Small machine shops use collaborative robots to load lathes, inspection stations and packing trays with round parts. Two-jaw grippers find the middle of a part in one direction only. These shops need an electric three-finger centring gripper that holds round parts by the outside and brings them onto the tool's axis. The seller makes robot accessories and offers them from a catalogue. It is a premium tool, so reliability and quick fitting count for more than the last saving in cost. Sales will be about 500 a year.

The gripper works indoors, in air up to 40 °C, on parts that may be oily or already finished, so it must not mark them. It may have to hold a part for several minutes. If power fails or the robot's stop circuit cuts the supply, it must keep its hold, and it must know its opening when power returns.

It mounts on a robot flange to ISO 9409-1-50-4-M6. Some wrists are wider than that flange, and the fixing must still be within reach. Power and signals come through the robot's tool cable, which ends in an eight-pole, A-coded M8 connector rated 1.5 A. The robot talks Modbus RTU over RS485 and also uses digital inputs and outputs.

| Need | Target or limit |
|---|---|
| Part diameter | 40 to 170 mm |
| Force per finger, adjustable | 30 to 100 N |
| Part mass | 1.5 kg |
| Closing from 170 to 40 mm | 0.6 s at most |
| Repeatability of centring | 0.03 mm |
| Body diameter, without fingers | 150 mm at most |
| Length, robot flange to finger ends | 175 mm at most |
| Gripper mass | 1.5 kg at most |
| Supply | 24 V DC, 24 W at most |
| Protection | IP40 |

# The design

## Reaching 170 mm from a 150 mm body

**1. The fingers swing.** With tips 15 mm across, the tips' centres must move between radii of 27.5 and 92.5 mm, a stroke of 65 mm. Three slides on fixed rails that start at the tool axis would centre just as well, but that stroke plus even a 25 mm carriage needs 90 mm of radius, and the body has 75. A swinging finger needs only its pivot inside the body.

**2. Pivots at 36 mm radius, fingers 60 mm long.** The two lengths must add up to at least 92.5 mm and differ by at most 27.5 mm, so the pivot radius cannot be below 32.5 mm. 36 and 60 give 96 and 24. A 170 mm part is met 32° from straight out and a 40 mm part at 163.4°. The swing is 166°.

**3. The arms are cranked.** While closing, each tip passes within 2.4 mm, in plan, of its neighbour's pivot axis. Flat arms would collide. Each arm therefore bends forward at 28° and carries its tip 27 mm ahead of the hub, clear of the next arm's 6.5 mm root.

## One motor, three equal movements

**4. A central pinion turns three wheels.** Coupling the fingers by gears makes the centring mechanical. Module 1 with 24 and 48 teeth gives the 36 mm centre distance. A 54-tooth wheel would reach 28 mm from its axis and hit the housing's screw bosses at 25.5 mm. Because 24 divides by three, the three meshes are alike. The gears are case-hardened 16MnCr5.

**5. Torque is set by an 81 mm part.** The force's lever about the pivot is 12 mm on a 170 mm part, 22 mm on a 40 mm part and 36 mm at its longest, near 81 mm. There, 100 N needs 3.6 N m per finger, and the pinion needs 3 × 3.6 / 2 = 5.4 N m. A flat two-stage planetary gearhead of 36:1, rated 8 N m, and a frameless motor of 0.055 N m/A give 0.055 × 3.5 × 36 × 0.8 = 5.5 N m at rated current. That is a thin margin; the 4 A peak gives 6.3 N m. The controller scales current with the lever, so force stays level over the range. One finger alone could press a hand with 3 × 100 = 300 N while closing. Until the opening is within 5 mm of the part's set diameter, the controller therefore allows only the current for 100 N on one finger: 0.38 A at 170 mm, rising to 1.14 A at 81 mm. With a centred part, 2.5 mm are then left at each tip, too little for a finger. If the fingers stall earlier, or run more than 5 mm past the set diameter, the controller opens them and reports a missed grip. Wider than 170 mm the lever fades to nothing, and 0.38 A could press with 1.2 / 0.0067 = 180 N at 175 mm. The controller therefore opens that far only for parts over 165 mm, which leave at most 6 mm at each tip, or to home with no part between the tips.

**6. A brake holds the part.** A self-locking worm would hold without power, but its friction would hide the grip force from the motor current, which is the only force signal here. A planetary drive can be driven backwards, so a spring-applied brake of 0.18 N m sits on the motor shaft. A full grip asks 5.4 / 36 = 0.15 N m of it. It also takes over when a long grip heats the board.

**7. Each wheel has its own stop.** A 5 mm hardened pin runs in an arc slot of the wheel. With all three wheels on their open stops, the pinion enters and the fingers are timed without a gauge. The closed stops act before the fingers touch.

## Carrying a force 56 mm ahead of the face

**8. Each hub runs in two unequal ball bearings.** Their middles are 13.5 mm apart. A 100 N force at the tip's end puts 100 × 61.5 / 13.5 = 456 N on the rear one, and the gear mesh brings that to about 0.53 kN, against a static rating of 1.97 kN. The front bearing, 25 × 37 × 7, leaves room for the arm's screws and the wheel's screws in the hub. A wave washer takes out axial play. Hubs are 42CrMo4.

**9. The arms are 7075-T6, the tips silicone on aluminium.** The skin is 1 mm thick at the side, so it is soft on finished parts yet gives little. I estimate 0.45 mm of bending and 120 MPa in the arm with 100 N at mid-tip, and 1 mm and 180 MPa at the tip's end.

## A drive that comes out without touching the fingers

**10. The drive is stacked on the tool axis.** Gearhead, motor, brake and board stand in a 75 mm barrel behind a 24 mm gear body. Motor parts are 62 mm across and the barrel's mouth is 66 mm. Three long screws tie the motor and gearhead to the gear housing from behind. For service, the cap, board and M8 plug come off first, then the whole drive lifts out.

**11. The cap goes on the robot first.** The gripper is pushed over the cap's three lugs and fixed by radial screws 19 mm ahead of the robot's flange. A wide wrist does not cover them.

**12. No wire crosses a moving joint.** A 60 mm board faces a magnet on the shaft's end. It holds the motor bridge, encoder, RS485 and a memory for the count of turns. The supply, motor and brake leads each rise through their own notch to a keyed socket. If the count is lost, the gripper homes on its open stops on command.

## Making 500 a year

- **Gear housing, face plate:** milled 6061-T6, anodised. Casting tools would not pay at this volume, and the bearing seats need boring anyway.
- **Barrel, cap, motor housing, end shield:** 6061-T6, turned, then milled or drilled. Seats that must run true share a chucking.
- **Hubs, rotor shaft:** turned, journals ground. The shaft is 303 stainless, to leave the encoder's field alone.
- **Wheels, pinion:** turned, hobbed, case-hardened, bores ground. Wheel teeth are indexed from the dowel hole.
- **Arms:** milled from bar and hard anodised.
- **Tips:** turned cores with silicone compression-moulded on.
- **Board cover, magnet holder:** milled acetal, turned brass.
- **Controller board:** four-layer FR4, parts placed and reflowed.
- **Bought:** gearhead, motor, brake, bearings, connectors, pins and screws.

## Assembly

1. Press pins into the gear housing; screw on the barrel from inside.
2. Lay in the wave washers, drop in the three hubs with wheels and bearings, and close the face plate.
3. Key the pinion to the gearhead. Turn the hubs onto their open stops and lower the gearhead in.
4. Build the motor with brake, encoder magnet and posts; lower it in and tie it down.
5. Fit the M8 plug, light pipe, board, leads and cover, then the cap.
6. Screw tips to arms and arms to hubs; home and calibrate on gauge cylinders.

## Check against the brief

| Target | Verdict |
|---|---|
| 40 to 170 mm | Met: 38 to 177 mm |
| 30 to 100 N | To be tested. 100 N has less than 3 % in hand at rated current, before losses in the last mesh and the lower torque of a warm motor, so a stronger motor, or how long this one may hold at up to 4 A, has to be worked out. 30 N on a 170 mm part needs only about 0.35 A, so friction matters |
| 1.5 kg part | Met at rest with the part hanging: 3 × 100 N × 0.2 (oily) = 60 N against 15 N. At 30 N a finger it is only 18 N. Holding twice the weight takes 2 × 15 / (3 × 0.2) = 50 N a finger, so the controller asks for the part's mass and refuses a weaker grip. Held sideways with its weight ahead of the tips, or moved fast: to be tested |
| 0.6 s | To be worked out again: at 0.38 A the rotor, 6 × 10⁻⁶ kg m², takes 0.1 s to reach full speed, so 263° / 560°/s + 0.1 / 2 + 0.03 / 2 = 0.53 s, before friction. That holds only without the lower speed that a caught hand calls for, and 0.6 s needs about 490°/s. Slowing before the stop is to be tested |
| 0.03 mm | To be tested |
| 150 mm body | Met: 134.5 mm over the outer screw heads |
| 175 mm length | Met: 155 mm |
| 1.5 kg gripper | Missed: estimated 1.68 kg, without the hand release and the stronger arms. What the steel wheels, hubs and gearhead can lose has to be worked out, at a cost in price; the buyer must decide on any rest |
| 24 V, 24 W | Met: motor limited to 18 W, brake 2.9 W, logic 0.5 W |
| IP40 | Met by design: 0.5 mm gap round the hubs. The hand release must keep its gaps under 1 mm |
| Hold without power, known opening | Brake torque suffices, 0.18 against 0.15 N m, but a locked drive cannot follow up as the silicone relaxes, so the force that remains has to be measured; both to be tested, the opening also after a hand release |
| Minutes of holding at 40 °C | To be tested; the board's heat is the limit |
| Oily or finished parts | To be tested: only silicone grips the part, but its marks and its life in oil are unproven |
| Flange, wide wrists, M8, RS485, digital inputs and outputs | Met in hardware, with two inputs and two outputs, and 21.4 W / 24 V = 0.9 A of the connector's 1.5 A; the Modbus software is to be tested |
| Reliability, quick fitting | Fitting takes four flange bolts, three cap screws and one plug. Life is not shown: the number of grips has to be asked of the buyer, then arms, gears and bearings worked out for it and tested |
| Cost | Not costed |

Weak spots I do not accept: the brake has no hand release, so a trapped part or hand is freed by undoing the arms' screws or, where a neighbour's tip covers them, by taking out the drive. The brake must get a release that works from outside without power or tools, guarded against dropping a part by mistake. Turns made on it without power go uncounted, so the controller must notice its use and call for homing before the next grip. The turning rotor strikes a caught hand at any current. Until near the part's set diameter, the controller must therefore also hold the speed to what a hand can take; that speed has to be found, and the closing time worked out from it. If the part is missing, a hand about as wide can still meet the full 300 N; how the robot makes sure of the part before it calls for a grip has to be settled.

Weak spots still open: rubber tips will not slide a heavy part several millimetres into the middle, so the robot must come roughly over it; how far off it may lie has to be measured and put to the buyer. If one finger alone took the full drive force at its tip's end, stress would reach about 3 × 180 = 540 MPa, above the yield of 7075-T6 at about 500 MPa, and the arm could stay bent. The arm must get a stronger section, and its added weight counts toward the 1.5 kg.

The model that follows has no hand release, no lighter parts and no stronger arms yet, and its controller has no safe closing speed, none of point 5's limits on closing current and opening, and no refusal of a weak grip. It cannot be released before the hand release, the check that a part is there and the controller's limits on grip, opening, closing current and speed are in and tested, the arms withstand the full drive force on one finger, and weight and closing time meet the brief or the buyer has accepted the rest.

design.py (build123d, millimetres) builds the pieces and their assembly, and ends with product, the parts list, where each made piece names the folder of its shop programs. Its other words: bodies: what moves as one, the first standing still; joins: how the copies of a body hold; joints: a tree, each at 0 in the pose drawn; stops: copies that meet at the end of a range; couples: gears, screws, belts and cables; cables: drawn only; order: each copy with the way it comes from, and how far; show: about six seconds of the product at work; stands: false if it is held, hung or bolted down; mounted: what a wall, door or bench holds; part_of: the larger machine; yearly: how many are made in a year; spec: the ratings, loads, sizes and flows of such a product; drives: what moves each axis; tools: tool points with their payload; unit: two parts of one bought reducer or screw. Part 1 of 2:

FILE: design.py
"""Electric three-finger centring gripper: grips 40 to 170 mm with 30 to 100 N a finger, 24 V.

A frameless motor drives a 36:1 planetary gearhead, whose pinion turns three wheels (2:1).
Each wheel swings a cranked finger, so that the three tips stay on one circle about the tool axis.
Heights named _Z are measured from the face toward the robot.
"""
from math import acos, atan2, cos, degrees, hypot, pi, radians, sin, sqrt, tan

from build123d import *


# ---- Skeleton
FINGERS = 3
LOBES = [360 / FINGERS * k for k in range(FINGERS)]
VALLEYS = [a + 180 / FINGERS for a in LOBES]
HUB_OFFSET, FINGER_REACH, FINGER_SWING = 36, 60, 166

# ---- Screws and dowels
PITCH = {2.5: 0.45, 3: 0.5, 4: 0.7}
CLEAR = {2.5: 2.9, 3: 3.4, 4: 4.5, 6: 6.6}
SINK_D, SINK_DEPTH = 6, 3.2  # counterbore of a hidden M3 head
SHOWN_SINK_D, SMALL_SINK_D = 6.5, 5  # of an M3 head in view, and of an M2.5 head
TAP_DEPTH, TAP_ROOM, REAM_ROOM, DRILL_POINT = 6.5, 1.5, 0.6, 140
DOWEL_D, DOWEL_L, DOWEL_DEPTH, REAM_STOCK = 3, 8, 4.5, 0.2
PIN_GRIP = 0.01  # an m6 pin is pressed into a hole reamed this much under size, and slips into one at size
DOWEL_SLOT_L, PLATE_SLOT_W, GEARHEAD_SLOT_W = 3.6, DOWEL_D + 0.02, DOWEL_D + 0.06  # a dowel that only clocks a piece enters a slot
LEAD_IN, SMALL_LEAD_IN, EDGE_BREAK = 0.5, 0.3, 0.5
SPIGOT_PLAY = 0.04

# ---- Ball bearings to ISO 15: bore, outside, width
# Static ratings 2.9 and 1.97 kN. The rear one takes 5.3 times a force at the tip's end: 0.53 kN in a full grip, 1.6 kN if one finger takes all three shares.
FRONT_BEARING, REAR_BEARING, MOTOR_BEARING = (25, 37, 7), (10, 26, 8), (6, 13, 5)
HUB_JOURNAL_D, HUB_END_D, MOTOR_JOURNAL_D = FRONT_BEARING[0] + 0.006, REAR_BEARING[0] + 0.004, MOTOR_BEARING[0] + 0.004  # k5; all seats are H7
WAVE_FREE, WAVE_T, WAVE_PLAY = 1, 0.5, 0.2
MOTOR_WAVE_BORE, MOTOR_WAVE_STRIP_T, HUB_WAVE_BORE, HUB_WAVE_STRIP_T = 10.2, 0.15, 22, 0.2

# ---- Lobed body
LOBE_R, BLEND_R, BODY_T, BARREL_D = 31, 10, 24, 75
PLATE_T, FLOOR_T = 6, 8
HOUSING_T = BODY_T - PLATE_T
ROOM_DEPTH = HOUSING_T - FLOOR_T
ROOM_R, ROOM_MIDDLE_R, ROOM_CORNER_R, SCREW_BOSS_R = 28, 21.5, 3.5, 3
FLOOR_POCKET_R, FLOOR_POCKET_DEPTH, REAR_BOSS_R = 25, 5.5, 16
OPENING_D, OPENING_T = 35, 1.5
BEARING_BOSS_D, PLATE_SKIN = 42, 2.5
RECESS_R, RECESS_MIDDLE_R, RECESS_CORNER_R, SCREW_PAD_R = 27, 21, 2.5, 9
BEARING_BOSS_Z = OPENING_T + FRONT_BEARING[2]
VALLEY_SCREW_R, LOBE_SCREW_R = 26, 64.5
PLATE_DOWEL_R, PLATE_DOWEL_DEPTH = 32, 3.8
BARREL_SCREW_R, BARREL_BORE = 33.5, 61
BODY_SPIGOT_H, BODY_SPIGOT_BORE, TIE_NOTCH_W = 1.5, 56, 8

# ---- Output gears
MODULE, PRESSURE_ANGLE, BACKLASH = 1, 20, 0.06
PINION_TEETH, WHEEL_TEETH = 24, 48
WHEEL_W, WHEEL_BOSS_H, WHEEL_BORE, WHEEL_SCREW_R = 6, 0.5, REAR_BEARING[0] + 0.02, 9.5
WHEEL_T = WHEEL_W + WHEEL_BOSS_H
WHEEL_RECESS_D, WHEEL_RECESS_DEPTH, WHEEL_COLLAR_D = 27, 1, 12.4  # the collar touches the rear bearing's inner ring only
WHEEL_WEB_T = WHEEL_T - WHEEL_RECESS_DEPTH
WHEEL_SEAT_T = WHEEL_WEB_T + WHEEL_BOSS_H
WHEEL_SCREW_ANGLES, WHEEL_DOWEL_ANGLE = (30, 150, 270), 90
# Each wheel has its own pin. Fully open, all three wheels stand on their pins; closed, the pins stop the fingers 0.6 mm before they meet each other.
STOP_R, STOP_D, STOP_L, STOP_GRIP, STOP_SUNK, STOP_OVERRUN = 17.5, 5, 12, 0.02, 0.5, 0.5
STOP_SLOT_W, STOP_SLOT_DEPTH, QUENCH_R = 5.5, 4.3, 0.5
STOP_END = degrees((STOP_SLOT_W - STOP_D) / 2 / STOP_R)
STOP_FROM, STOP_TO = 180 - FINGER_SWING - STOP_OVERRUN + STOP_END, 180 - STOP_END
WHEEL_WINDOW_W, WHEEL_WINDOW_GAP = 4.5, 30  # the window is too narrow for the pin
PINION_W, PINION_BOSS_D, PINION_BORE, PINION_ROOT_R = 9, 20, 12, 0.4
PINION_Z, PINION_L = 6.5, 13.5
PINION_SEAT_L = PINION_L - 0.3  # so that the end washer clamps the pinion to the shaft's shoulder
END_WASHER_D, END_WASHER_T, END_SCREW_DEPTH = 16, 3, 11
KEY_W, KEY_L, KEY_SEAT, KEY_WAY, KEY_CHAMFER = 4, 12, 2.5, 1.8, 0.25  # DIN 6885 for a 12 mm shaft; 75 MPa on its flank in a full grip
KEY_END_Z = PINION_Z + PINION_L - 0.7

# ---- Hub
HUB_D, HUB_PROUD, HUB_DISC_T = 34, 0.5, 1.5
SHOULDER_D = 28  # touches the inner ring only
HUB_JOURNAL_FROM = HUB_PROUD + OPENING_T
HUB_T = HUB_JOURNAL_FROM + FRONT_BEARING[2]
HUB_L = HUB_T + WHEEL_SEAT_T + REAR_BEARING[2] - 0.3
HUB_TAP_DEPTH = 4.5
REAR_BEARING_Z = BEARING_BOSS_Z + WHEEL_SEAT_T
REAR_SEAT_Z = REAR_BEARING_Z + REAR_BEARING[2] + WAVE_T
TENON_W, TENON_TAIL_W, TENON_H, SLOT_DEPTH = 7.5, 6, 1.5, 1.7

# ---- Finger
ARM_W, ARM_T, ARM_CHAMFER, ARM_SCREW_PITCH, ARM_SINK_DEPTH = 12, 6.5, 0.8, 15, 3.5
CRANK_ANGLE, CRANK_FRONT_X, CRANK_BACK_X = 28, 27, 22
RIB_W, RIB_FROM_X, RIB_TO_X, RIB_FOOT_X = 6, 28, 55, 57.5
NECK_DROP, EYE_H, EYE_CHAMFER, EYE_FILL_H, NECK_BLEND_R = 27, 6, 1.5, 6.2, 4
TIP_THREAD, EYE_SINK_D, EYE_FLOOR, NECK_PILOT_D, NECK_PILOT_H = 3, SINK_D, 24, 7, 1.5  # a small counterbore leaves the crank its hold on the eye
TIP_D, TIP_L, TIP_EDGE_R = 15, 29, 0.6
TIP_Z = -HUB_PROUD - NECK_DROP
FACE_HEIGHT = TIP_L - TIP_Z
CORE_D, CORE_L, CORE_RECESS = 13, 27.5, 1.8
CORE_GROOVES, CORE_GROOVE_W, CORE_GROOVE_D = (3, 22), 3, 12  # key the silicone

# ---- Barrel and rear cap
BARREL_L, BARREL_EDGE = 66.5, 0.3
MOUTH_D, RELIEF_D, RELIEF_FROM, RELIEF_TO = 66, 71, 10, 46
CAP_SCREW_Z, CAP_SINK_D, CAP_SINK_DEPTH = 79.5, 6, 2  # a radial screw over each valley
WINDOW_Z, WINDOW_ANGLE, WINDOW_D, WINDOW_DEPTH = 81.5, 30, 5.5, 1.2  # status light
PIPE_D, PIPE_HEAD_D, PIPE_HEAD_T, PIPE_REACH = 4, 5.2, 1, 3
INLET_Z, INLET_ANGLE, INLET_THREAD, INLET_PITCH, INLET_HOLE_D = 76.5, 120, 8, 1, 8.2
INLET_FLAT_D, INLET_FLAT_DEPTH, INLET_SEAT_R, INLET_SEAT_W, INLET_SEAT_CORNER_R = 14, 0.8, 33.6, 10.4, 4.5
BARREL_TURN = INLET_ANGLE - 90  # the barrel's own +y is its inlet, and its +x the status light
CAP_Z, CAP_T, CAP_CHAMFER = BODY_T + BARREL_L, 8, 1
CAP_SPIGOT_H, CAP_PLAY, CAP_POCKET_D, CAP_POCKET_DEPTH = 1.5, 0.1, 34, 5
LUG_W, LUG_L, LUG_BORE = 12, 15.5, 56
CAP_DOWEL_D, CAP_DOWEL_R, CAP_DOWEL_ANGLE = 2.5, (BARREL_D + MOUTH_D) / 4, 240
# Robot flange to ISO 9409-1-50-4-M6, with room for the heads of ISO 4762 bolts
ISO_PILOT_D, ISO_PILOT_H, ISO_BOLT_R, ISO_DOWEL_D, ISO_DOWEL_DEPTH = 31.5, 3.5, 25, 6, 6
ISO_SINK_D, ISO_SINK_DEPTH, ISO_BOLT_ANGLES = 11, 4.5, range(45, 360, 90)

# ---- Gearhead, motor and brake
# Each of the gearhead's stages has 16, 32 and 80 teeth of module 0.5
GEARHEAD_D, GEARHEAD_L, GEARHEAD_RATIO, GEARHEAD_DOWEL_R = 52, 24, (1 + 80 // 16) ** 2, 21
GEARHEAD_DOWEL_ANGLES, GEARHEAD_DOWEL_DEPTH = VALLEYS[::2], 3.8
GEARHEAD_PILOT_D, GEARHEAD_PILOT_H, MOTOR_PILOT_D, MOTOR_PILOT_H, MOTOR_PIN_R, MOTOR_PIN_H = 28, 3.5, 25, 2, 20, 2
CARRIER_D, CARRIER_FROM, CARRIER_TO, OUTPUT_D, INPUT_D = 41, 5, 20, 15, 9
SUN_FROM, SUN_BORE, SUN_FLAT, SUN_BORE_DEPTH = 14, 4, 1.5, 6.5
MOTOR_Z = BODY_T + GEARHEAD_L
MOTOR_D, MOTOR_L, MOTOR_WALL_T, MOTOR_WAIST_L = 62, 20.5, 3.5, 4
MOTOR_BOSS_D, MOTOR_LIP_D, MOTOR_LIP_T, MOTOR_SCREW_R = 17, 11, 1, 28
STATOR_D, STATOR_BORE, STATOR_FROM, STATOR_STACK, STATOR_SLOTS = 50, 30.6, 5.5, 10, 12
WINDING_D, WINDING_BORE, WINDING_H, STATOR_SHOULDER_D = 46.5, 34, 2, 48.6
COIL_ROOM_BORE, COIL_ROOM_DEPTH = 32, 1  # leaves 1 mm under the coils; 1.5 mm are free over them
STATOR_PIN_L, STATOR_PIN_REACH, STATOR_GROOVE_PLAY = 6, 1, 0.1
ROTOR_D, ROTOR_BORE, COLLAR_D, COLLAR_T, ABUTMENT_D = 29.8, 18, 21, 1, 8
STATOR_SEAT_D, DRUM_D = STATOR_D + SPIGOT_PLAY, ROTOR_BORE - SPIGOT_PLAY  # gaps for the retaining compound
SHIELD_Z = MOTOR_Z + MOTOR_L
SHIELD_T, SHIELD_SPIGOT_H, SHIELD_PAD_H, SHIELD_BOSS_H = 2.5, 1.5, 4, 6.5
SHIELD_TOP_Z = SHIELD_Z + SHIELD_T
LEAD_SLOT_R, LEAD_SLOT_W, LEAD_SLOT_SPAN = 21.8, 4.2, 9
BRAKE_Z = SHIELD_Z
BRAKE_D, BRAKE_L, BRAKE_SCREW_R, BRAKE_SINK_DEPTH, BRAKE_BORE = 34, 10, 13.8, 3.5, 12.5
BRAKE_DISC_D, BRAKE_DISC_FROM, BRAKE_DISC_T, BRAKE_FLAT = 23, 2, 1.5, 2.5
BRAKE_HUB_AF, BRAKE_HUB_D, BRAKE_HUB_FROM, BRAKE_HUB_L = 9, 11.5, 1, 4.5
MAGNET_D, MAGNET_T, HOLDER_D, HOLDER_L = 6, 2.5, 8, 5.5
# Stations along the rotor shaft
SHAFT_FROM_Z = BODY_T + SUN_FROM + 1
FRONT_MOTOR_BEARING_Z = MOTOR_Z - MOTOR_PILOT_H + MOTOR_LIP_T
ROTOR_Z = MOTOR_Z + STATOR_FROM
REAR_MOTOR_BEARING_Z = SHIELD_Z - SHIELD_BOSS_H
HOLDER_Z = BRAKE_Z + BRAKE_HUB_FROM + BRAKE_HUB_L
SHAFT_TO_Z = HOLDER_Z + HOLDER_L - MAGNET_T

# ---- Controller
POST_L, POST_AF, POST_R, POST_COLLAR_D, POST_COLLAR_H = 11, 5, 22, 3.6, 1.2
BOARD_Z, BOARD_D, BOARD_T, BOARD_HOLE_D, BOARD_FLAT_R = SHIELD_TOP_Z + POST_L, 60, 1.6, 3.7, 26.5
BOARD_TOP_Z = BOARD_Z + BOARD_T
NOTCH_R, NOTCH_W, NOTCH_CORNER_R = 24, 10, 2
COVER_H, COVER_T, COVER_BOSS_D, COVER_SINK_DEPTH = 4.2, 1.5, 8, 1.6  # 1.2 mm stay free under the cap's spigot and the robot's bolts
LED_R = 28
# Lead connectors, lying on the board with their mouths outward: poles, pitch, (width, height, length) of the socket, mated length, radius of its back, angle
SUPPLY_CONNECTOR = dict(poles=8, pitch=1.5, size=(15.75, 2, 6.1), mated=7.5, r=10.5, angle=INLET_ANGLE)
MOTOR_CONNECTOR = dict(poles=4, pitch=2, size=(12, 2, 7.6), mated=9.5, r=8.5, angle=0)
BRAKE_CONNECTOR = dict(poles=2, pitch=1.5, size=(6.75, 2, 6.1), mated=7.5, r=10.5, angle=240)
CONNECTORS = {"Supply": SUPPLY_CONNECTOR, "Motor": MOTOR_CONNECTOR, "Brake": BRAKE_CONNECTOR}
SOCKET_WALL, PLUG_KEY, PLUG_GRIP = 0.35, 0.15, 0.04
RISER_R, LEAD_PITCH, LEAD_BEND_R, MOTOR_LEAD_BEND_R, BRAKE_LEAD_Z = 27, 0.95, 2.8, 4, 75.5


def polar(r, angle):
    return r * cos(radians(angle)), r * sin(radians(angle))


def ring(r, angles):
    return [polar(r, a) for a in angles]


PLATE_SCREWS = ring(VALLEY_SCREW_R, VALLEYS) + ring(LOBE_SCREW_R, LOBES)
PLATE_DOWELS = ring(PLATE_DOWEL_R, VALLEYS[::2])
HUBS = ring(HUB_OFFSET, LOBES)
STOP_PINS = ring(HUB_OFFSET - STOP_R, LOBES)
GEARHEAD_DOWELS, MOTOR_PIN = ring(GEARHEAD_DOWEL_R, GEARHEAD_DOWEL_ANGLES), (0, MOTOR_PIN_R)
BARREL_SCREW_ANGLES, BARREL_DOWEL_ANGLE = range(30, 360, 60), VALLEYS[1]
CAP_DOWEL, ISO_BOLTS = polar(CAP_DOWEL_R, CAP_DOWEL_ANGLE), ring(ISO_BOLT_R, ISO_BOLT_ANGLES)
WHEEL_SCREWS, WHEEL_DOWEL = ring(WHEEL_SCREW_R, WHEEL_SCREW_ANGLES), polar(WHEEL_SCREW_R, WHEEL_DOWEL_ANGLE)
ARM_SCREWS = [(-ARM_SCREW_PITCH / 2, 0), (ARM_SCREW_PITCH / 2, 0)]
TIE_ANGLES, SHIELD_SCREW_ANGLES = (45, 165, 285), (75, 195, 315)
TIES, SHIELD_SCREWS = ring(MOTOR_SCREW_R, TIE_ANGLES), ring(MOTOR_SCREW_R, SHIELD_SCREW_ANGLES)
BRAKE_SCREWS = ring(BRAKE_SCREW_R, (30, 150, 270))
POSTS = ring(POST_R, VALLEYS)
ON_FLOOR = (Align.CENTER, Align.CENTER, Align.MIN)
HANGING = (Align.CENTER, Align.CENTER, Align.MAX)


# ---- Sketches and features that several pieces share

def section(points):
    """Half section (radius, height) for a revolve about z."""
    with BuildSketch(Plane.XZ) as half:
        Polygon(*points, align=None)
    return half.sketch


def blind_hole(d, depth, drill_d, drill_depth):
    """A tapped or reamed hole down from z = 0, with its deeper pilot hole and the drill's point."""
    point = drill_d / 2 / tan(radians(DRILL_POINT / 2))
    with BuildPart() as hole:
        revolve(section([(0, 0), (d / 2, 0), (d / 2, -depth), (drill_d / 2, -depth), (drill_d / 2, -drill_depth), (0, -drill_depth - point)]))
    return hole.part


def tapped_hole(d, depth=TAP_DEPTH):
    return blind_hole(d, depth, d - PITCH[d], depth + TAP_ROOM)


def dowel_hole(depth=DOWEL_DEPTH, grip=0, d=DOWEL_D):
    return blind_hole(d - grip, depth, d - REAM_STOCK, depth + REAM_ROOM)


def plate_slot():
    """Points at the face plate's round dowel hole."""
    with BuildSketch() as slot:
        with Locations(PLATE_DOWELS[1]):
            SlotOverall(DOWEL_SLOT_L, PLATE_SLOT_W, rotation=90)
    return slot.sketch


def gearhead_slot(angle):
    """Points at the gearhead's pilot."""
    with BuildSketch() as slot:
        with Locations(polar(GEARHEAD_DOWEL_R, angle)):
            SlotOverall(DOWEL_SLOT_L, GEARHEAD_SLOT_W, rotation=angle)
    return slot.sketch


def dowel_slot(outline, depth):
    """A blind slot down from z = 0, with its lead-in."""
    with BuildPart() as slot:
        extrude(outline, -depth)
        extrude(offset(outline, SMALL_LEAD_IN, mode=Mode.PRIVATE), -SMALL_LEAD_IN, taper=45)
    return slot.part


def facing_down(z, points):
    """Places on a face that looks toward -z."""
    return [Pos(x, y, z) * Rot(180, 0, 0) for x, y in points]


def facing_up(z, points):
    return [Pos(x, y, z) for x, y in points]


def facing_out(r, z, angles):
    """Places on a round wall; their z points outward and their x down."""
    return [Rot(0, 0, a) * Pos(r, 0, z) * Rot(0, 90, 0) for a in angles]


def body_outline():
    with BuildSketch() as outline:
        with PolarLocations(HUB_OFFSET, FINGERS):
            Circle(LOBE_R)
        Circle(BARREL_D / 2)
        fillet(outline.vertices().filter_by(lambda v: hypot(v.X, v.Y) < BARREL_D / 2 + 1), BLEND_R)
    return outline.sketch


def gear_room():
    with BuildSketch() as room:
        with PolarLocations(HUB_OFFSET, FINGERS):
            Circle(ROOM_R)
        Circle(ROOM_MIDDLE_R)
        with PolarLocations(LOBE_SCREW_R, FINGERS):
            Circle(SCREW_BOSS_R, mode=Mode.SUBTRACT)
        fillet(room.vertices(), ROOM_CORNER_R)
    return room.sketch


def plate_recess():
    """Lightens the face plate, which stays at full thickness round the screws' counterbores."""
    with BuildSketch() as recess:
        with PolarLocations(HUB_OFFSET, FINGERS):
            Circle(RECESS_R)
        Circle(RECESS_MIDDLE_R)
        with PolarLocations(HUB_OFFSET, FINGERS):
            Circle(BEARING_BOSS_D / 2, mode=Mode.SUBTRACT)
        with PolarLocations(LOBE_SCREW_R, FINGERS):
            Circle(SCREW_PAD_R, mode=Mode.SUBTRACT)
        fillet(recess.vertices(), RECESS_CORNER_R)
    return recess.sketch


def floor_pocket():
    """Lightens the floor of the first lobe outside the barrel."""
    with BuildSketch() as pocket:
        with Locations((HUB_OFFSET, 0)):
            Circle(FLOOR_POCKET_R)
            Circle(REAR_BOSS_R, mode=Mode.SUBTRACT)
        Circle(BARREL_D / 2, mode=Mode.SUBTRACT)
        fillet(pocket.vertices().filter_by(lambda v: abs(v.Y) > 1), ROOM_CORNER_R)
    return pocket.sketch


def arc_slot(r, width, start, end):
    with BuildSketch() as slot:
        SlotArc(Edge.make_circle(r, start_angle=start, end_angle=end), width)
    return slot.sketch


def tenon_outline(play=0):
    """Tapers toward the arm's tail, so that the arm seats one way round only."""
    (tail_x, _), (nose_x, _) = ARM_SCREWS
    tail_r, nose_r = (TENON_TAIL_W - play) / 2, (TENON_W - play) / 2
    flank = degrees(acos((tail_r - nose_r) / ARM_SCREW_PITCH))
    (tx, ty), (nx, ny) = polar(tail_r, flank), polar(nose_r, flank)
    with BuildSketch() as tenon:
        with BuildLine():
            nose = ThreePointArc((nose_x + nx, -ny), (nose_x + nose_r, 0), (nose_x + nx, ny))
            tail = ThreePointArc((tail_x + tx, ty), (tail_x - tail_r, 0), (tail_x + tx, -ty))
            Line(nose @ 1, tail @ 0)
            Line(tail @ 1, nose @ 0)
        make_face()
    return tenon.sketch


def tip_d(teeth):
    return MODULE * (teeth + 2)


def spur_gear(teeth, first_tooth):
    """Involute teeth; first_tooth is the angle of one tooth's middle."""
    pitch_r = MODULE * teeth / 2
    base_r, root_r, top_r = pitch_r * cos(radians(PRESSURE_ANGLE)), pitch_r - 1.25 * MODULE, tip_d(teeth) / 2

    def half_angle(r):
        involute = lambda a: tan(a) - a
        at_pitch = (pi * MODULE / 2 - BACKLASH) / (2 * pitch_r)
        return degrees(at_pitch + involute(radians(PRESSURE_ANGLE)) - involute(acos(min(base_r / r, 1))))

    radii = [root_r + (top_r - root_r) * k / 4 for k in range(5)]
    with BuildSketch() as gear:
        with BuildLine():
            for k in range(teeth):
                middle, following = (first_tooth + 360 / teeth * n for n in (k, k + 1))
                rising = [polar(r, middle - half_angle(r)) for r in radii]
                falling = [polar(r, middle + half_angle(r)) for r in reversed(radii)]
                Spline(*rising)
                ThreePointArc(rising[-1], polar(top_r, middle), falling[0])
                Spline(*falling)
                ThreePointArc(falling[-1], polar(root_r, (middle + following) / 2), polar(root_r, following - half_angle(root_r)))
        make_face()
    return gear.sketch


def d_shape(d, flat):
    """A round section with one flat toward +y."""
    with BuildSketch() as shape:
        Circle(d / 2)
        with Locations((0, flat)):
            Rectangle(d, d, align=(Align.CENTER, Align.MIN), mode=Mode.SUBTRACT)
    return shape.sketch


# ---- Body

def make_face_plate():
    """Origin on the face. The counterbores at the lobes' tips break through the outer wall."""
    seat_r, boss_r, opening_r, c = FRONT_BEARING[1] / 2, BEARING_BOSS_D / 2, OPENING_D / 2, SMALL_LEAD_IN
    with BuildPart() as plate:
        extrude(body_outline(), PLATE_T)
        chamfer(plate.edges().group_by(Axis.Z)[0], EDGE_BREAK)
        extrude(Pos(0, 0, PLATE_SKIN) * plate_recess(), PLATE_T, mode=Mode.SUBTRACT)
        seat = revolve(section([(0, 0), (opening_r + c, 0), (opening_r, c), (opening_r, OPENING_T), (seat_r, OPENING_T), (seat_r, BEARING_BOSS_Z - LEAD_IN),
                                (seat_r + LEAD_IN, BEARING_BOSS_Z), (0, BEARING_BOSS_Z)]), mode=Mode.PRIVATE)
        with Locations(*HUBS):
            Cylinder(boss_r, BEARING_BOSS_Z, align=ON_FLOOR)
            add(seat, mode=Mode.SUBTRACT)
        with Locations(*facing_down(0, PLATE_SCREWS)):
            CounterBoreHole(CLEAR[3] / 2, SHOWN_SINK_D / 2, SINK_DEPTH, PLATE_T)
        with Locations(*facing_up(PLATE_T, PLATE_DOWELS[:1])):  # one dowel locates the plate and the other clocks it
            add(dowel_hole(PLATE_DOWEL_DEPTH), mode=Mode.SUBTRACT)
        with Locations((0, 0, PLATE_T)):
            add(dowel_slot(plate_slot(), PLATE_DOWEL_DEPTH), mode=Mode.SUBTRACT)
    return plate.part


def make_gear_housing():
    """Origin on the joint with the face plate."""
    seat_r, seat_to, spigot_r, top = REAR_BEARING[1] / 2, REAR_SEAT_Z - PLATE_T, (BARREL_BORE - SPIGOT_PLAY) / 2, HOUSING_T + BODY_SPIGOT_H
    pilot_r = GEARHEAD_PILOT_D / 2
    with BuildPart() as housing:
        extrude(body_outline(), HOUSING_T)
        chamfer(housing.edges().group_by(Axis.Z)[-1], EDGE_BREAK)
        extrude(gear_room(), ROOM_DEPTH, mode=Mode.SUBTRACT)
        for angle in LOBES:
            extrude(Rot(0, 0, angle) * floor_pocket(), ROOM_DEPTH + FLOOR_POCKET_DEPTH, mode=Mode.SUBTRACT)
        # spigot for the barrel and bore for the gearhead's pilot
        revolve(section([(BODY_SPIGOT_BORE / 2, HOUSING_T), (spigot_r, HOUSING_T), (spigot_r, top - LEAD_IN), (spigot_r - LEAD_IN, top), (BODY_SPIGOT_BORE / 2, top)]))
        with BuildSketch(Plane.XY.offset(HOUSING_T)):  # the spigot is notched at the drive's tie screws
            with PolarLocations(MOTOR_SCREW_R, len(TIES), TIE_ANGLES[0]):
                Rectangle(TIE_NOTCH_W, TIE_NOTCH_W)
        extrude(amount=BODY_SPIGOT_H, mode=Mode.SUBTRACT)
        revolve(section([(0, ROOM_DEPTH), (pilot_r, ROOM_DEPTH), (pilot_r, HOUSING_T - LEAD_IN), (pilot_r + LEAD_IN, HOUSING_T), (0, HOUSING_T)]), mode=Mode.SUBTRACT)
        seat = revolve(section([(0, ROOM_DEPTH), (seat_r + LEAD_IN, ROOM_DEPTH), (seat_r, ROOM_DEPTH + LEAD_IN), (seat_r, seat_to), (0, seat_to)]), mode=Mode.PRIVATE)
        with Locations(*HUBS):
            add(seat, mode=Mode.SUBTRACT)
        with Locations(*facing_down(ROOM_DEPTH, ring(BARREL_SCREW_R, BARREL_SCREW_ANGLES))):
            CounterBoreHole(CLEAR[3] / 2, SINK_D / 2, SINK_DEPTH, FLOOR_T)
        with Locations(*facing_down(ROOM_DEPTH, STOP_PINS)):
            Hole((STOP_D - STOP_GRIP) / 2, FLOOR_T)
        with Locations(*facing_up(HOUSING_T, TIES)):
            Hole(3 / 2, FLOOR_T)
        with Locations(*facing_down(0, PLATE_SCREWS)):
            add(tapped_hole(3), mode=Mode.SUBTRACT)
        with Locations(*facing_down(0, PLATE_DOWELS), *facing_up(HOUSING_T, [polar(BARREL_SCREW_R, BARREL_DOWEL_ANGLE)])):
            add(dowel_hole(grip=PIN_GRIP), mode=Mode.SUBTRACT)
        with Locations((0, 0, HOUSING_T)):  # the pilot alone centres the gearhead, and its dowels clock it
            for angle in GEARHEAD_DOWEL_ANGLES:
                add(dowel_slot(gearhead_slot(angle), DOWEL_DEPTH), mode=Mode.SUBTRACT)
    return housing.part


def barrel_ring(angles, r=BARREL_SCREW_R):
    """Places on the barrel's ends, in its own coordinates."""
    return ring(r, [a - BARREL_TURN for a in angles])


def inlet_seat():
    """The flat inside the barrel's mouth on which the M8 plug's flange bears."""
    with BuildSketch() as seat:
        with Locations((0, INLET_SEAT_R)):
            RectangleRounded(INLET_SEAT_W + 2 * INLET_SEAT_CORNER_R, 3 * INLET_SEAT_CORNER_R, INLET_SEAT_CORNER_R, align=(Align.CENTER, Align.MAX))
    return seat.sketch


def make_barrel():
    """Origin on the end that meets the gear housing. Thick ends take the screws; the middle is relieved. Nothing fixed narrows the mouth, by which the drive goes in and out."""
    outer, bore, mouth, relief, e = BARREL_D / 2, BARREL_BORE / 2, MOUTH_D / 2, RELIEF_D / 2, BARREL_EDGE
    with BuildPart() as barrel:
        revolve(section([(bore + LEAD_IN, 0), (outer - e, 0), (outer, e), (outer, BARREL_L - e), (outer - e, BARREL_L), (mouth + LEAD_IN, BARREL_L), (mouth, BARREL_L - LEAD_IN),
                         (mouth, RELIEF_TO), (relief, RELIEF_TO), (relief, RELIEF_FROM), (bore, RELIEF_FROM), (bore, LEAD_IN)]))
        extrude(Pos(0, 0, RELIEF_TO) * inlet_seat(), BARREL_L - RELIEF_TO, mode=Mode.SUBTRACT)
        with Locations(*facing_down(0, barrel_ring(BARREL_SCREW_ANGLES))):
            add(tapped_hole(3), mode=Mode.SUBTRACT)
        with Locations(*facing_down(0, barrel_ring([BARREL_DOWEL_ANGLE]))):
            add(dowel_hole(), mode=Mode.SUBTRACT)
        with Locations(*facing_up(BARREL_L, barrel_ring([CAP_DOWEL_ANGLE], CAP_DOWEL_R))):
            add(dowel_hole(d=CAP_DOWEL_D), mode=Mode.SUBTRACT)
        with Locations(*facing_out(outer, CAP_SCREW_Z - BODY_T, [a - BARREL_TURN for a in VALLEYS])):
            CounterBoreHole(CLEAR[3] / 2, CAP_SINK_D / 2, CAP_SINK_DEPTH, outer - mouth + 1)
        with Locations(*facing_out(outer, WINDOW_Z - BODY_T, [WINDOW_ANGLE - BARREL_TURN])):  # for the light pipe
            CounterBoreHole(PIPE_D / 2, WINDOW_D / 2, WINDOW_DEPTH, outer - mouth + 1)
        with Locations(*facing_out(outer, INLET_Z - BODY_T, [INLET_ANGLE - BARREL_TURN])):  # for the M8 plug
            CounterBoreHole(INLET_HOLE_D / 2, INLET_FLAT_D / 2, INLET_FLAT_DEPTH, outer - mouth + 1)
    return barrel.part


def make_rear_cap():
    """Origin on the joint with the barrel. Its back is the tool side of ISO 9409-1-50-4-M6.

    It is bolted to the robot first. The gripper is then pushed over its three lugs and screwed to them from the side, 19 mm ahead of the robot's flange.
    """
    outer, spigot, pilot, top, pocket = BARREL_D / 2, (MOUTH_D - CAP_PLAY) / 2, (ISO_PILOT_D - SPIGOT_PLAY) / 2, CAP_T + ISO_PILOT_H, CAP_POCKET_D / 2
    with BuildPart() as cap:
        revolve(section([(0, CAP_POCKET_DEPTH), (pocket, CAP_POCKET_DEPTH), (pocket, 0), (LUG_BORE / 2, 0), (LUG_BORE / 2, -LUG_L), (spigot - LEAD_IN, -LUG_L),
                         (spigot, LEAD_IN - LUG_L), (spigot, 0), (outer - BARREL_EDGE, 0), (outer, BARREL_EDGE), (outer, CAP_T - CAP_CHAMFER), (outer - CAP_CHAMFER, CAP_T),
                         (pilot, CAP_T), (pilot, top - LEAD_IN), (pilot - LEAD_IN, top), (0, top)]))
        with BuildSketch(Plane.XY.offset(-LUG_L)):  # between the lugs only a short spigot stays
            Circle(outer)
            with PolarLocations(spigot, FINGERS, VALLEYS[0]):
                Rectangle(2 * LUG_W, LUG_W, mode=Mode.SUBTRACT)
        extrude(amount=LUG_L - CAP_SPIGOT_H, mode=Mode.SUBTRACT)
        with Locations(*facing_down(-LUG_L, ISO_BOLTS)):
            CounterBoreHole(CLEAR[6] / 2, ISO_SINK_D / 2, LUG_L + ISO_SINK_DEPTH, LUG_L + CAP_T)
        with Locations((ISO_BOLT_R, 0, CAP_T)):
            add(dowel_hole(ISO_DOWEL_DEPTH, d=ISO_DOWEL_D), mode=Mode.SUBTRACT)
        with Locations(*facing_out(spigot, CAP_SCREW_Z - CAP_Z, VALLEYS)):
            Hole(3 / 2, spigot - LUG_BORE / 2 + 1)
        with Locations(*facing_down(0, [CAP_DOWEL])):
            add(dowel_hole(grip=PIN_GRIP, d=CAP_DOWEL_D), mode=Mode.SUBTRACT)
    return cap.part


# ---- Fingers

def make_hub():
    """Origin on the face that carries the arm."""
    disc, journal, end, c = HUB_D / 2, HUB_JOURNAL_D / 2, HUB_END_D / 2, SMALL_LEAD_IN
    with BuildPart() as hub:
        revolve(section([(0, 0), (disc - c, 0), (disc, c), (disc, HUB_DISC_T), (SHOULDER_D / 2, HUB_DISC_T), (SHOULDER_D / 2, HUB_JOURNAL_FROM),
                         (journal, HUB_JOURNAL_FROM), (journal, HUB_T - LEAD_IN), (journal - LEAD_IN, HUB_T), (end, HUB_T),
                         (end, HUB_L - LEAD_IN), (end - LEAD_IN, HUB_L), (0, HUB_L)]))
        extrude(tenon_outline(), SLOT_DEPTH, mode=Mode.SUBTRACT)  # takes the arm's tenon
        with Locations(*facing_down(0, ARM_SCREWS)):
            Hole(3 / 2, HUB_T)
        with Locations(*facing_up(HUB_T, WHEEL_SCREWS)):
            add(tapped_hole(3, HUB_TAP_DEPTH), mode=Mode.SUBTRACT)
        with Locations(*facing_up(HUB_T, [WHEEL_DOWEL])):
            add(dowel_hole(grip=PIN_GRIP), mode=Mode.SUBTRACT)
    return hub.part


def stop_slot():
    return arc_slot(STOP_R, STOP_SLOT_W, STOP_FROM, STOP_TO)


def wheel_window():
    return arc_slot(STOP_R, WHEEL_WINDOW_W, STOP_TO + WHEEL_WINDOW_GAP, STOP_FROM + 360 - WHEEL_WINDOW_GAP)


def make_wheel():
    """Origin on the boss that retains the front bearing. Teeth and stop slot are indexed from the dowel hole: with the slot's end on its pin, a tooth gap faces the pinion."""
    bore, collar, c, slot_floor = WHEEL_BORE / 2, WHEEL_COLLAR_D / 2, SMALL_LEAD_IN, WHEEL_T - STOP_SLOT_DEPTH
    with BuildPart() as wheel:
        extrude(Pos(0, 0, WHEEL_BOSS_H) * spur_gear(WHEEL_TEETH, 180 / WHEEL_TEETH), WHEEL_W)
        Cylinder(SHOULDER_D / 2, WHEEL_BOSS_H, align=ON_FLOOR)
        revolve(section([(0, 0), (bore + LEAD_IN, 0), (bore, LEAD_IN), (bore, WHEEL_SEAT_T - c), (bore + c, WHEEL_SEAT_T), (collar, WHEEL_SEAT_T), (collar, WHEEL_WEB_T),
                         (WHEEL_RECESS_D / 2, WHEEL_WEB_T), (WHEEL_RECESS_D / 2, WHEEL_T), (0, WHEEL_T)]), mode=Mode.SUBTRACT)
        extrude(Pos(0, 0, slot_floor) * stop_slot(), STOP_SLOT_DEPTH, mode=Mode.SUBTRACT)
        fillet(wheel.faces().filter_by_position(Axis.Z, slot_floor, slot_floor).edges(), QUENCH_R)
        extrude(wheel_window(), WHEEL_T, mode=Mode.SUBTRACT)
        with Locations(*facing_up(WHEEL_WEB_T, WHEEL_SCREWS)):
            CounterBoreHole(CLEAR[3] / 2, SINK_D / 2, SINK_DEPTH, WHEEL_WEB_T)
        with Locations(*facing_up(WHEEL_WEB_T, [WHEEL_DOWEL])):
            Hole(DOWEL_D / 2, WHEEL_WEB_T)
    return wheel.part


def make_pinion():
    bore, c = PINION_BORE / 2, SMALL_LEAD_IN
    with BuildPart() as pinion:
        extrude(spur_gear(PINION_TEETH, 0), PINION_W)
        Cylinder(PINION_BOSS_D / 2, PINION_L, align=ON_FLOOR)
        fillet(pinion.edges().filter_by(GeomType.CIRCLE).filter_by(lambda e: e.is_closed).sort_by(Axis.Z)[0], PINION_ROOT_R)
        revolve(section([(0, 0), (bore + c, 0), (bore, c), (bore, PINION_L - c), (bore + c, PINION_L), (0, PINION_L)]), mode=Mode.SUBTRACT)
        with BuildSketch():
            RectangleRounded(bore + KEY_WAY, KEY_W, QUENCH_R, align=(Align.MIN, Align.CENTER))
        extrude(amount=PINION_L, mode=Mode.SUBTRACT)
    return pinion.part


def crank(x, bend_x):
    """How far a cranked face has dropped at x."""
    return (x - bend_x) * tan(radians(CRANK_ANGLE))


def arm_plan():
    with BuildSketch() as plan:
        with Locations(((FINGER_REACH - ARM_SCREW_PITCH / 2) / 2, 0)):
            SlotCenterToCenter(FINGER_REACH + ARM_SCREW_PITCH / 2, ARM_W)
    return plan.sketch


def arm_body():
    """The crank lifts the arm over its neighbour's root as the fingers close, and ends in a round eye."""
    tail, r, eye_top = -ARM_SCREW_PITCH / 2 - ARM_W, ARM_W / 2, EYE_H - NECK_DROP
    with BuildPart() as arm:
        with BuildSketch(Plane.XZ):
            Polygon((tail, 0), (tail, -ARM_T), (CRANK_FRONT_X, -ARM_T), (FINGER_REACH, -ARM_T - crank(FINGER_REACH, CRANK_FRONT_X)), (FINGER_REACH, eye_top - EYE_CHAMFER),
                    (RIB_FOOT_X, -crank(RIB_FOOT_X, CRANK_BACK_X)), (CRANK_BACK_X, 0), align=None)
        extrude(amount=ARM_W, both=True)
        extrude(arm_plan(), -2 * NECK_DROP, mode=Mode.INTERSECT)
        front = arm.faces().filter_by(lambda f: f.normal_at().Z < -0.5).edges()
        chamfer(front.filter_by(lambda e: not (e.geom_type == GeomType.LINE and abs(e.center().Y) < 1)), ARM_CHAMFER)
        with BuildSketch(Plane.XZ):
            Polygon((CRANK_BACK_X, 0), (RIB_FOOT_X, -crank(RIB_FOOT_X, CRANK_BACK_X)), (RIB_TO_X, -crank(RIB_TO_X, RIB_FROM_X)), (RIB_FROM_X, 0), align=None)
        extrude(amount=RIB_W / 2, both=True)
        eye = revolve(section([(0, -NECK_DROP), (r, -NECK_DROP), (r, eye_top - EYE_CHAMFER), (r - EYE_CHAMFER, eye_top), (0, eye_top)]), mode=Mode.PRIVATE)
        with Locations((FINGER_REACH, 0)):
            add(eye)
        with BuildSketch(Plane.XY.offset(-NECK_DROP)):  # the eye's inner half runs straight up into the crank
            with Locations((FINGER_REACH, 0)):
                Circle(r)
            split(bisect_by=Plane.YZ.offset(FINGER_REACH - EYE_CHAMFER), keep=Keep.BOTTOM)
        extrude(amount=EYE_FILL_H)
        fillet(arm.edges().filter_by(GeomType.ELLIPSE).sort_by(Axis.X)[0], NECK_BLEND_R)  # every grip pulls on this corner
    return arm.part


def make_arm():
    """Origin on the hub's axis and face."""
    with BuildPart() as arm:
        add(arm_body())
        with Locations((FINGER_REACH, 0, -NECK_DROP)):  # centres the tip
            Cylinder((NECK_PILOT_D - SPIGOT_PLAY) / 2, NECK_PILOT_H, align=HANGING)
        extrude(tenon_outline(SPIGOT_PLAY), TENON_H)  # carries the torque
        with Locations(*facing_down(-ARM_T, ARM_SCREWS)):
            CounterBoreHole(CLEAR[3] / 2, SHOWN_SINK_D / 2, ARM_SINK_DEPTH, ARM_T + TENON_H)
        with Locations((FINGER_REACH, 0)):
            CounterBoreHole(CLEAR[TIP_THREAD] / 2, EYE_SINK_D / 2, EYE_FLOOR, NECK_DROP + NECK_PILOT_H)
    return arm.part


def core_outline():
    """Outside of the tip's core, from its seat down to its end."""
    r, groove = CORE_D / 2, CORE_GROOVE_D / 2
    points = [(r, 0)]
    for z in CORE_GROOVES:
        points += [(r, -z), (groove, -z), (groove, -z - CORE_GROOVE_W), (r, -z - CORE_GROOVE_W)]
    return points + [(r, LEAD_IN - CORE_L), (r - LEAD_IN, -CORE_L), (0, -CORE_L)]


def make_tip_core():
    """Origin on the face that meets the arm's neck."""
    r, c = NECK_PILOT_D / 2, SMALL_LEAD_IN
    with BuildPart() as core:
        revolve(section([(0, -CORE_RECESS), (r, -CORE_RECESS), (r, -c), (r + c, 0), *core_outline()]))
        with Locations((0, 0, -CORE_RECESS)):
            add(tapped_hole(TIP_THREAD), mode=Mode.SUBTRACT)
    return core.part


def tip_skin():
    with BuildPart() as skin:
        Cylinder(TIP_D / 2, TIP_L, align=HANGING)
        fillet(skin.edges().filter_by(GeomType.CIRCLE), TIP_EDGE_R)
    return skin.part


def make_tip_sleeve():
    with BuildPart() as sleeve:
        add(tip_skin())
        revolve(section([(0, 0), *core_outline()]), mode=Mode.SUBTRACT)
    return sleeve.part


# ---- Motor, all of it

STATOR_PIN_Z = ROTOR_Z + STATOR_STACK / 2


def make_motor_housing():
    """Origin on the face that meets the gearhead. All screws pass outside the stator, and a radial pin clocks it."""
    outer, waist, pilot, seat, c = MOTOR_D / 2, GEARHEAD_D / 2, (MOTOR_PILOT_D - SPIGOT_PLAY) / 2, MOTOR_BEARING[1] / 2, SMALL_LEAD_IN
    nose, seat_from, floor = -MOTOR_PILOT_H, FRONT_MOTOR_BEARING_Z - MOTOR_Z, MOTOR_WALL_T - COIL_ROOM_DEPTH
    with BuildPart() as housing:
        revolve(section([(MOTOR_LIP_D / 2, nose), (pilot - LEAD_IN, nose), (pilot, nose + LEAD_IN), (pilot, 0), (waist - c, 0), (waist, c),
                         (waist, MOTOR_WAIST_L), (outer - LEAD_IN, MOTOR_WAIST_L), (outer, MOTOR_WAIST_L + LEAD_IN),
                         (outer, MOTOR_L), (STATOR_SEAT_D / 2 + LEAD_IN, MOTOR_L), (STATOR_SEAT_D / 2, MOTOR_L - LEAD_IN), (STATOR_SEAT_D / 2, STATOR_FROM),
                         (STATOR_SHOULDER_D / 2, STATOR_FROM), (STATOR_SHOULDER_D / 2, floor), (COIL_ROOM_BORE / 2, floor), (COIL_ROOM_BORE / 2, MOTOR_WALL_T),
                         (seat + c, MOTOR_WALL_T), (seat, MOTOR_WALL_T - c), (seat, seat_from), (MOTOR_LIP_D / 2, seat_from)]))
        with Locations(*facing_up(floor, [MOTOR_PIN])):
            Hole(DOWEL_D / 2, floor)
        with Locations(*facing_up(MOTOR_L, TIES)):
            Hole(CLEAR[3] / 2, MOTOR_L)
        with Locations(*facing_up(MOTOR_L, SHIELD_SCREWS)):
            add(tapped_hole(2.5), mode=Mode.SUBTRACT)
        with Locations(*facing_out(outer, STATOR_PIN_Z - MOTOR_Z, [270])):
            Hole((DOWEL_D - PIN_GRIP) / 2, outer - STATOR_D / 2 + 1)
    return housing.part


def lead_slot():
    return arc_slot(LEAD_SLOT_R, LEAD_SLOT_W, MOTOR_CONNECTOR["angle"] - LEAD_SLOT_SPAN, MOTOR_CONNECTOR["angle"] + LEAD_SLOT_SPAN)


def make_end_shield():
    """Origin on the joint with the motor housing. It carries the rear bearing, the brake and the board's posts. The brake's screws end inside the ring of coils."""
    outer, spigot, seat, boss, c = MOTOR_D / 2, (STATOR_SEAT_D - SPIGOT_PLAY) / 2, MOTOR_BEARING[1] / 2, MOTOR_BOSS_D / 2, SMALL_LEAD_IN
    pad, recess, lip, seat_to = COIL_ROOM_BORE / 2, (BRAKE_D + SPIGOT_PLAY) / 2, MOTOR_WAVE_BORE / 2, MOTOR_BEARING[2] + WAVE_T - SHIELD_BOSS_H
    with BuildPart() as shield:
        revolve(section([(seat + c, -SHIELD_BOSS_H), (boss, -SHIELD_BOSS_H), (boss, -SHIELD_PAD_H), (pad, -SHIELD_PAD_H), (pad, -SHIELD_SPIGOT_H),
                         (spigot - LEAD_IN, -SHIELD_SPIGOT_H), (spigot, LEAD_IN - SHIELD_SPIGOT_H), (spigot, 0), (outer, 0), (outer, SHIELD_T),
                         (recess + LEAD_IN, SHIELD_T), (recess, SHIELD_T - LEAD_IN), (recess, 0), (lip, 0), (lip, seat_to), (seat, seat_to), (seat, c - SHIELD_BOSS_H)]))
        extrude(lead_slot(), SHIELD_T, both=True, mode=Mode.SUBTRACT)
        with Locations(*facing_up(SHIELD_T, SHIELD_SCREWS)):
            Hole(CLEAR[2.5] / 2, SHIELD_T)
        with Locations(*facing_up(SHIELD_T, TIES)):
            Hole(CLEAR[3] / 2, SHIELD_T)
        with Locations(*facing_up(SHIELD_T, BRAKE_SCREWS + POSTS)):
            Hole(2.5 / 2, SHIELD_T + SHIELD_PAD_H)
    return shield.part


def shaft_outline():
    """(radius, height) along the rotor shaft, from the end that drives the sun."""
    sun, journal, drum, c = (SUN_BORE - SPIGOT_PLAY) / 2, MOTOR_JOURNAL_D / 2, DRUM_D / 2, SMALL_LEAD_IN
    step, abutment = FRONT_MOTOR_BEARING_Z - 1, FRONT_MOTOR_BEARING_Z + MOTOR_BEARING[2]
    drum_to = REAR_MOTOR_BEARING_Z - 0.5
    stations = [(sun - c, SHAFT_FROM_Z), (sun, SHAFT_FROM_Z + c), (sun, step), (journal - c, step), (journal, step + c), (journal, abutment), (ABUTMENT_D / 2, abutment),
                (ABUTMENT_D / 2, ROTOR_Z - COLLAR_T), (COLLAR_D / 2, ROTOR_Z - COLLAR_T), (COLLAR_D / 2, ROTOR_Z), (drum, ROTOR_Z), (drum, drum_to - LEAD_IN),
                (drum - LEAD_IN, drum_to), (ABUTMENT_D / 2, drum_to), (ABUTMENT_D / 2, REAR_MOTOR_BEARING_Z), (journal, REAR_MOTOR_BEARING_Z),
                (journal, SHAFT_TO_Z - c), (journal - c, SHAFT_TO_Z)]
    return [(r, z - SHAFT_FROM_Z) for r, z in stations]


SHAFT_L = SHAFT_TO_Z - SHAFT_FROM_Z
SUN_FLAT_L, BRAKE_FLAT_L = SUN_BORE_DEPTH, SHAFT_TO_Z - BRAKE_Z - BRAKE_HUB_FROM


def make_rotor_shaft():
    """One flat drives the gearhead's sun, the other the brake's hub."""
    with BuildPart() as shaft:
        revolve(section([(0, 0), *shaft_outline(), (0, SHAFT_L)]))
        with Locations((0, SUN_FLAT, 0)):
            Box(ABUTMENT_D, 2, SUN_FLAT_L, align=(Align.CENTER, Align.MIN, Align.MIN), mode=Mode.SUBTRACT)
        with Locations((0, BRAKE_FLAT, SHAFT_L)):
            Box(ABUTMENT_D, 2, BRAKE_FLAT_L, align=(Align.CENTER, Align.MIN, Align.MAX), mode=Mode.SUBTRACT)
    return shaft.part


HOLDER_BORE = MAGNET_D + SPIGOT_PLAY


def make_magnet_holder():
    """A sleeve that centres the encoder's magnet on the shaft's end and keeps the brake's hub on. Brake and friction disc lift off over it."""
    bore, outer, c = HOLDER_BORE / 2, HOLDER_D / 2, SMALL_LEAD_IN
    with BuildPart() as holder:
        revolve(section([(bore + c, 0), (outer, 0), (outer, HOLDER_L), (bore + c, HOLDER_L), (bore, HOLDER_L - c), (bore, c)]))
    return holder.part


# ---- Controller, all of it

def deck_outline():
    """Outline of the board and its cover; the cap's lugs pass its three flats."""
    with BuildSketch() as deck:
        Circle(BOARD_D / 2)
        with PolarLocations(BOARD_FLAT_R, FINGERS, VALLEYS[0]):
            Rectangle(BOARD_D, BOARD_D, align=(Align.MIN, Align.CENTER), mode=Mode.SUBTRACT)
    return deck.sketch


def board_outline():
    """Each bundle of leads rises through a notch of its own. The outline is symmetric about x, so it holds for the board as it hangs, parts toward the motor."""
    with BuildSketch() as outline:
        add(deck_outline())
        with Locations(*[Rot(0, 0, connector["angle"]) * Pos(NOTCH_R, 0) for connector in CONNECTORS.values()]):
            RectangleRounded(BOARD_D / 2, NOTCH_W, NOTCH_CORNER_R, align=(Align.MIN, Align.CENTER), mode=Mode.SUBTRACT)
    return outline.sketch


def make_controller_board():
    with BuildPart() as board:
        extrude(board_outline(), BOARD_T)
        with Locations(*facing_up(BOARD_T, POSTS)):
            Hole(BOARD_HOLE_D / 2, BOARD_T)
    return board.part


def make_board_cover():
    """Holds the leads down on the board, and guards both while the gripper is hung on its cap. Origin on the board."""
    with BuildPart() as cover:
        extrude(Pos(0, 0, COVER_H) * deck_outline(), -COVER_T)
        with Locations(*POSTS):
            Cylinder(COVER_BOSS_D / 2, COVER_H, align=ON_FLOOR)
        with Locations(*facing_up(COVER_H, POSTS)):
            CounterBoreHole(CLEAR[2.5] / 2, SMALL_SINK_D / 2, COVER_SINK_DEPTH, COVER_H)
    return cover.part

# ---- Bought units, to their catalogue sizes

def tube(bore, outside, length, bore_edge=0, outside_edge=0):
    with BuildPart() as piece:
        Cylinder(outside / 2, length, align=ON_FLOOR)
        Cylinder(bore / 2, length, align=ON_FLOOR, mode=Mode.SUBTRACT)
        for rims, edge in ((0, bore_edge), (-1, outside_edge)):
            if edge:
                chamfer(piece.edges().filter_by(GeomType.CIRCLE).group_by(SortBy.RADIUS)[rims], edge)
    return piece.part


def make_gearhead_case():
    """Origin on its front mounting face. Two dowels are pressed into it to the floors of their holes, and a pin on its back clocks the motor."""
    pilot, room, shaft = (GEARHEAD_PILOT_D - SPIGOT_PLAY) / 2, CARRIER_D / 2 + 0.3, OUTPUT_D / 2 + 0.03
    recess, sun = GEARHEAD_L - MOTOR_PILOT_H - 0.3, INPUT_D / 2 + 0.03
    with BuildPart() as case:
        revolve(section([(shaft, -GEARHEAD_PILOT_H), (pilot - LEAD_IN, -GEARHEAD_PILOT_H), (pilot, LEAD_IN - GEARHEAD_PILOT_H), (pilot, 0), (GEARHEAD_D / 2, 0),
                         (GEARHEAD_D / 2, GEARHEAD_L), (MOTOR_PILOT_D / 2 + LEAD_IN, GEARHEAD_L), (MOTOR_PILOT_D / 2, GEARHEAD_L - LEAD_IN), (MOTOR_PILOT_D / 2, recess),
                         (sun, recess), (sun, CARRIER_TO + 0.1), (room, CARRIER_TO + 0.1), (room, CARRIER_FROM - 0.1), (shaft, CARRIER_FROM - 0.1)]))
        with Locations(*facing_down(0, GEARHEAD_DOWELS)):
            Hole((DOWEL_D - PIN_GRIP) / 2, GEARHEAD_DOWEL_DEPTH)
        with Locations((*MOTOR_PIN, GEARHEAD_L)):
            Cylinder((DOWEL_D - SPIGOT_PLAY) / 2, MOTOR_PIN_H, align=ON_FLOOR)
        chamfer(case.edges().group_by(Axis.Z)[-1], SMALL_LEAD_IN)
    return case.part


OUTPUT_END = PINION_Z + PINION_L - PINION_SEAT_L - BODY_T


def make_gearhead_output():
    """Planet carriers and the keyed output shaft."""
    end, shoulder, r, sun = OUTPUT_END, OUTPUT_END + PINION_SEAT_L, PINION_BORE / 2, INPUT_D / 2 + 0.3
    with BuildPart() as output:
        revolve(section([(0, end), (r - LEAD_IN, end), (r, end + LEAD_IN), (r, shoulder), (OUTPUT_D / 2, shoulder), (OUTPUT_D / 2, CARRIER_FROM), (CARRIER_D / 2, CARRIER_FROM),
                         (CARRIER_D / 2, CARRIER_TO), (sun, CARRIER_TO), (sun, SUN_FROM - 0.1), (0, SUN_FROM - 0.1)]))
        extrude(Pos(r - KEY_SEAT, 0, KEY_END_Z - BODY_T) * key_outline(PINION_L), KEY_W, mode=Mode.SUBTRACT)
        with Locations(*facing_down(end, [(0, 0)])):
            add(tapped_hole(4, END_SCREW_DEPTH), mode=Mode.SUBTRACT)
    return output.part


def make_gearhead_sun():
    """The input sun, with a D-bore for the motor's shaft."""
    bore_from = SHAFT_FROM_Z - BODY_T - 0.5
    with BuildPart() as sun:
        with Locations((0, 0, SUN_FROM)):
            Cylinder(INPUT_D / 2, bore_from + SUN_BORE_DEPTH - SUN_FROM, align=ON_FLOOR)
        extrude(Pos(0, 0, bore_from) * d_shape(SUN_BORE, SUN_FLAT + SPIGOT_PLAY / 2), SUN_BORE_DEPTH, mode=Mode.SUBTRACT)
    return sun.part


def make_stator():
    """Laminated stack with its twelve coils, and the groove that clocks its leads to the end shield's slot."""
    coil_r = (WINDING_D + WINDING_BORE) / 4
    with BuildPart() as stator:
        with Locations((0, 0, STATOR_STACK / 2)):
            with PolarLocations(coil_r, STATOR_SLOTS):
                Box((WINDING_D - WINDING_BORE) / 2 - 0.5, 8, STATOR_STACK + 2 * WINDING_H)
        fillet(stator.edges().filter_by(lambda e: e.length < 7), WINDING_H - 0.2)
        add(tube(STATOR_BORE, STATOR_D, STATOR_STACK, outside_edge=SMALL_LEAD_IN))
        with Locations((0, -STATOR_D / 2)):
            Box(DOWEL_D + STATOR_GROOVE_PLAY, 2 * (STATOR_PIN_REACH + STATOR_GROOVE_PLAY), STATOR_STACK, align=ON_FLOOR, mode=Mode.SUBTRACT)
    return stator.part


def make_rotor():
    return tube(ROTOR_BORE, ROTOR_D, STATOR_STACK, bore_edge=SMALL_LEAD_IN)


def make_brake_body():
    """Mounting plate, armature, springs and coil. Origin on the end shield."""
    room, disc_to = BRAKE_DISC_D / 2 + 0.3, BRAKE_DISC_FROM + BRAKE_DISC_T
    with BuildPart() as brake:
        revolve(section([(BRAKE_BORE / 2, 0), (BRAKE_D / 2 - SMALL_LEAD_IN, 0), (BRAKE_D / 2, SMALL_LEAD_IN), (BRAKE_D / 2, BRAKE_L), (BRAKE_BORE / 2, BRAKE_L),
                         (BRAKE_BORE / 2, disc_to), (room, disc_to), (room, BRAKE_DISC_FROM), (BRAKE_BORE / 2, BRAKE_DISC_FROM)]))
        with Locations(*facing_up(BRAKE_L, BRAKE_SCREWS)):
            CounterBoreHole(CLEAR[2.5] / 2, 4.8 / 2, BRAKE_SINK_DEPTH, BRAKE_L)
    return brake.part


def brake_square(play=0):
    with BuildSketch() as square:
        Rectangle(BRAKE_HUB_AF + play, BRAKE_HUB_AF + play)
        Circle((BRAKE_HUB_D + play) / 2, mode=Mode.INTERSECT)
    return square.sketch


def make_brake_disc():
    """The friction disc floats on its square hub."""
    with BuildPart() as disc:
        with Locations((0, 0, BRAKE_DISC_FROM)):
            Cylinder(BRAKE_DISC_D / 2, BRAKE_DISC_T, align=ON_FLOOR)
        extrude(brake_square(SPIGOT_PLAY), BRAKE_L, mode=Mode.SUBTRACT)
    return disc.part


def make_brake_hub():
    with BuildPart() as hub:
        extrude(Pos(0, 0, BRAKE_HUB_FROM) * brake_square(), BRAKE_HUB_L)
        extrude(d_shape(MOTOR_BEARING[0] + SPIGOT_PLAY, BRAKE_FLAT + SPIGOT_PLAY / 2), BRAKE_L, mode=Mode.SUBTRACT)
    return hub.part


POST_STUD_L, POST_THREAD_DEPTH, POST_TOP = 4, 6.5, POST_L + POST_COLLAR_H


def make_post():
    """Its collar locates the board while the leads are plugged in."""
    with BuildPart() as post:
        with BuildSketch():
            RegularPolygon(POST_AF / 2, 6, major_radius=False)
        extrude(amount=POST_L)
        Cylinder(POST_COLLAR_D / 2, POST_TOP, align=ON_FLOOR)
        chamfer(post.edges().group_by(Axis.Z)[-1], SMALL_LEAD_IN)
        Cylinder(2.5 / 2, POST_STUD_L, align=HANGING)
        with Locations((0, 0, POST_TOP)):
            add(tapped_hole(2.5, POST_THREAD_DEPTH), mode=Mode.SUBTRACT)
    return post.part


def make_light_pipe():
    """Origin under its head. It ends within the barrel's wall."""
    with BuildPart() as pipe:
        Cylinder((PIPE_D - SPIGOT_PLAY) / 2, PIPE_REACH, align=HANGING)
        Cylinder(PIPE_HEAD_D / 2, PIPE_HEAD_T, align=ON_FLOOR)
    return pipe.part
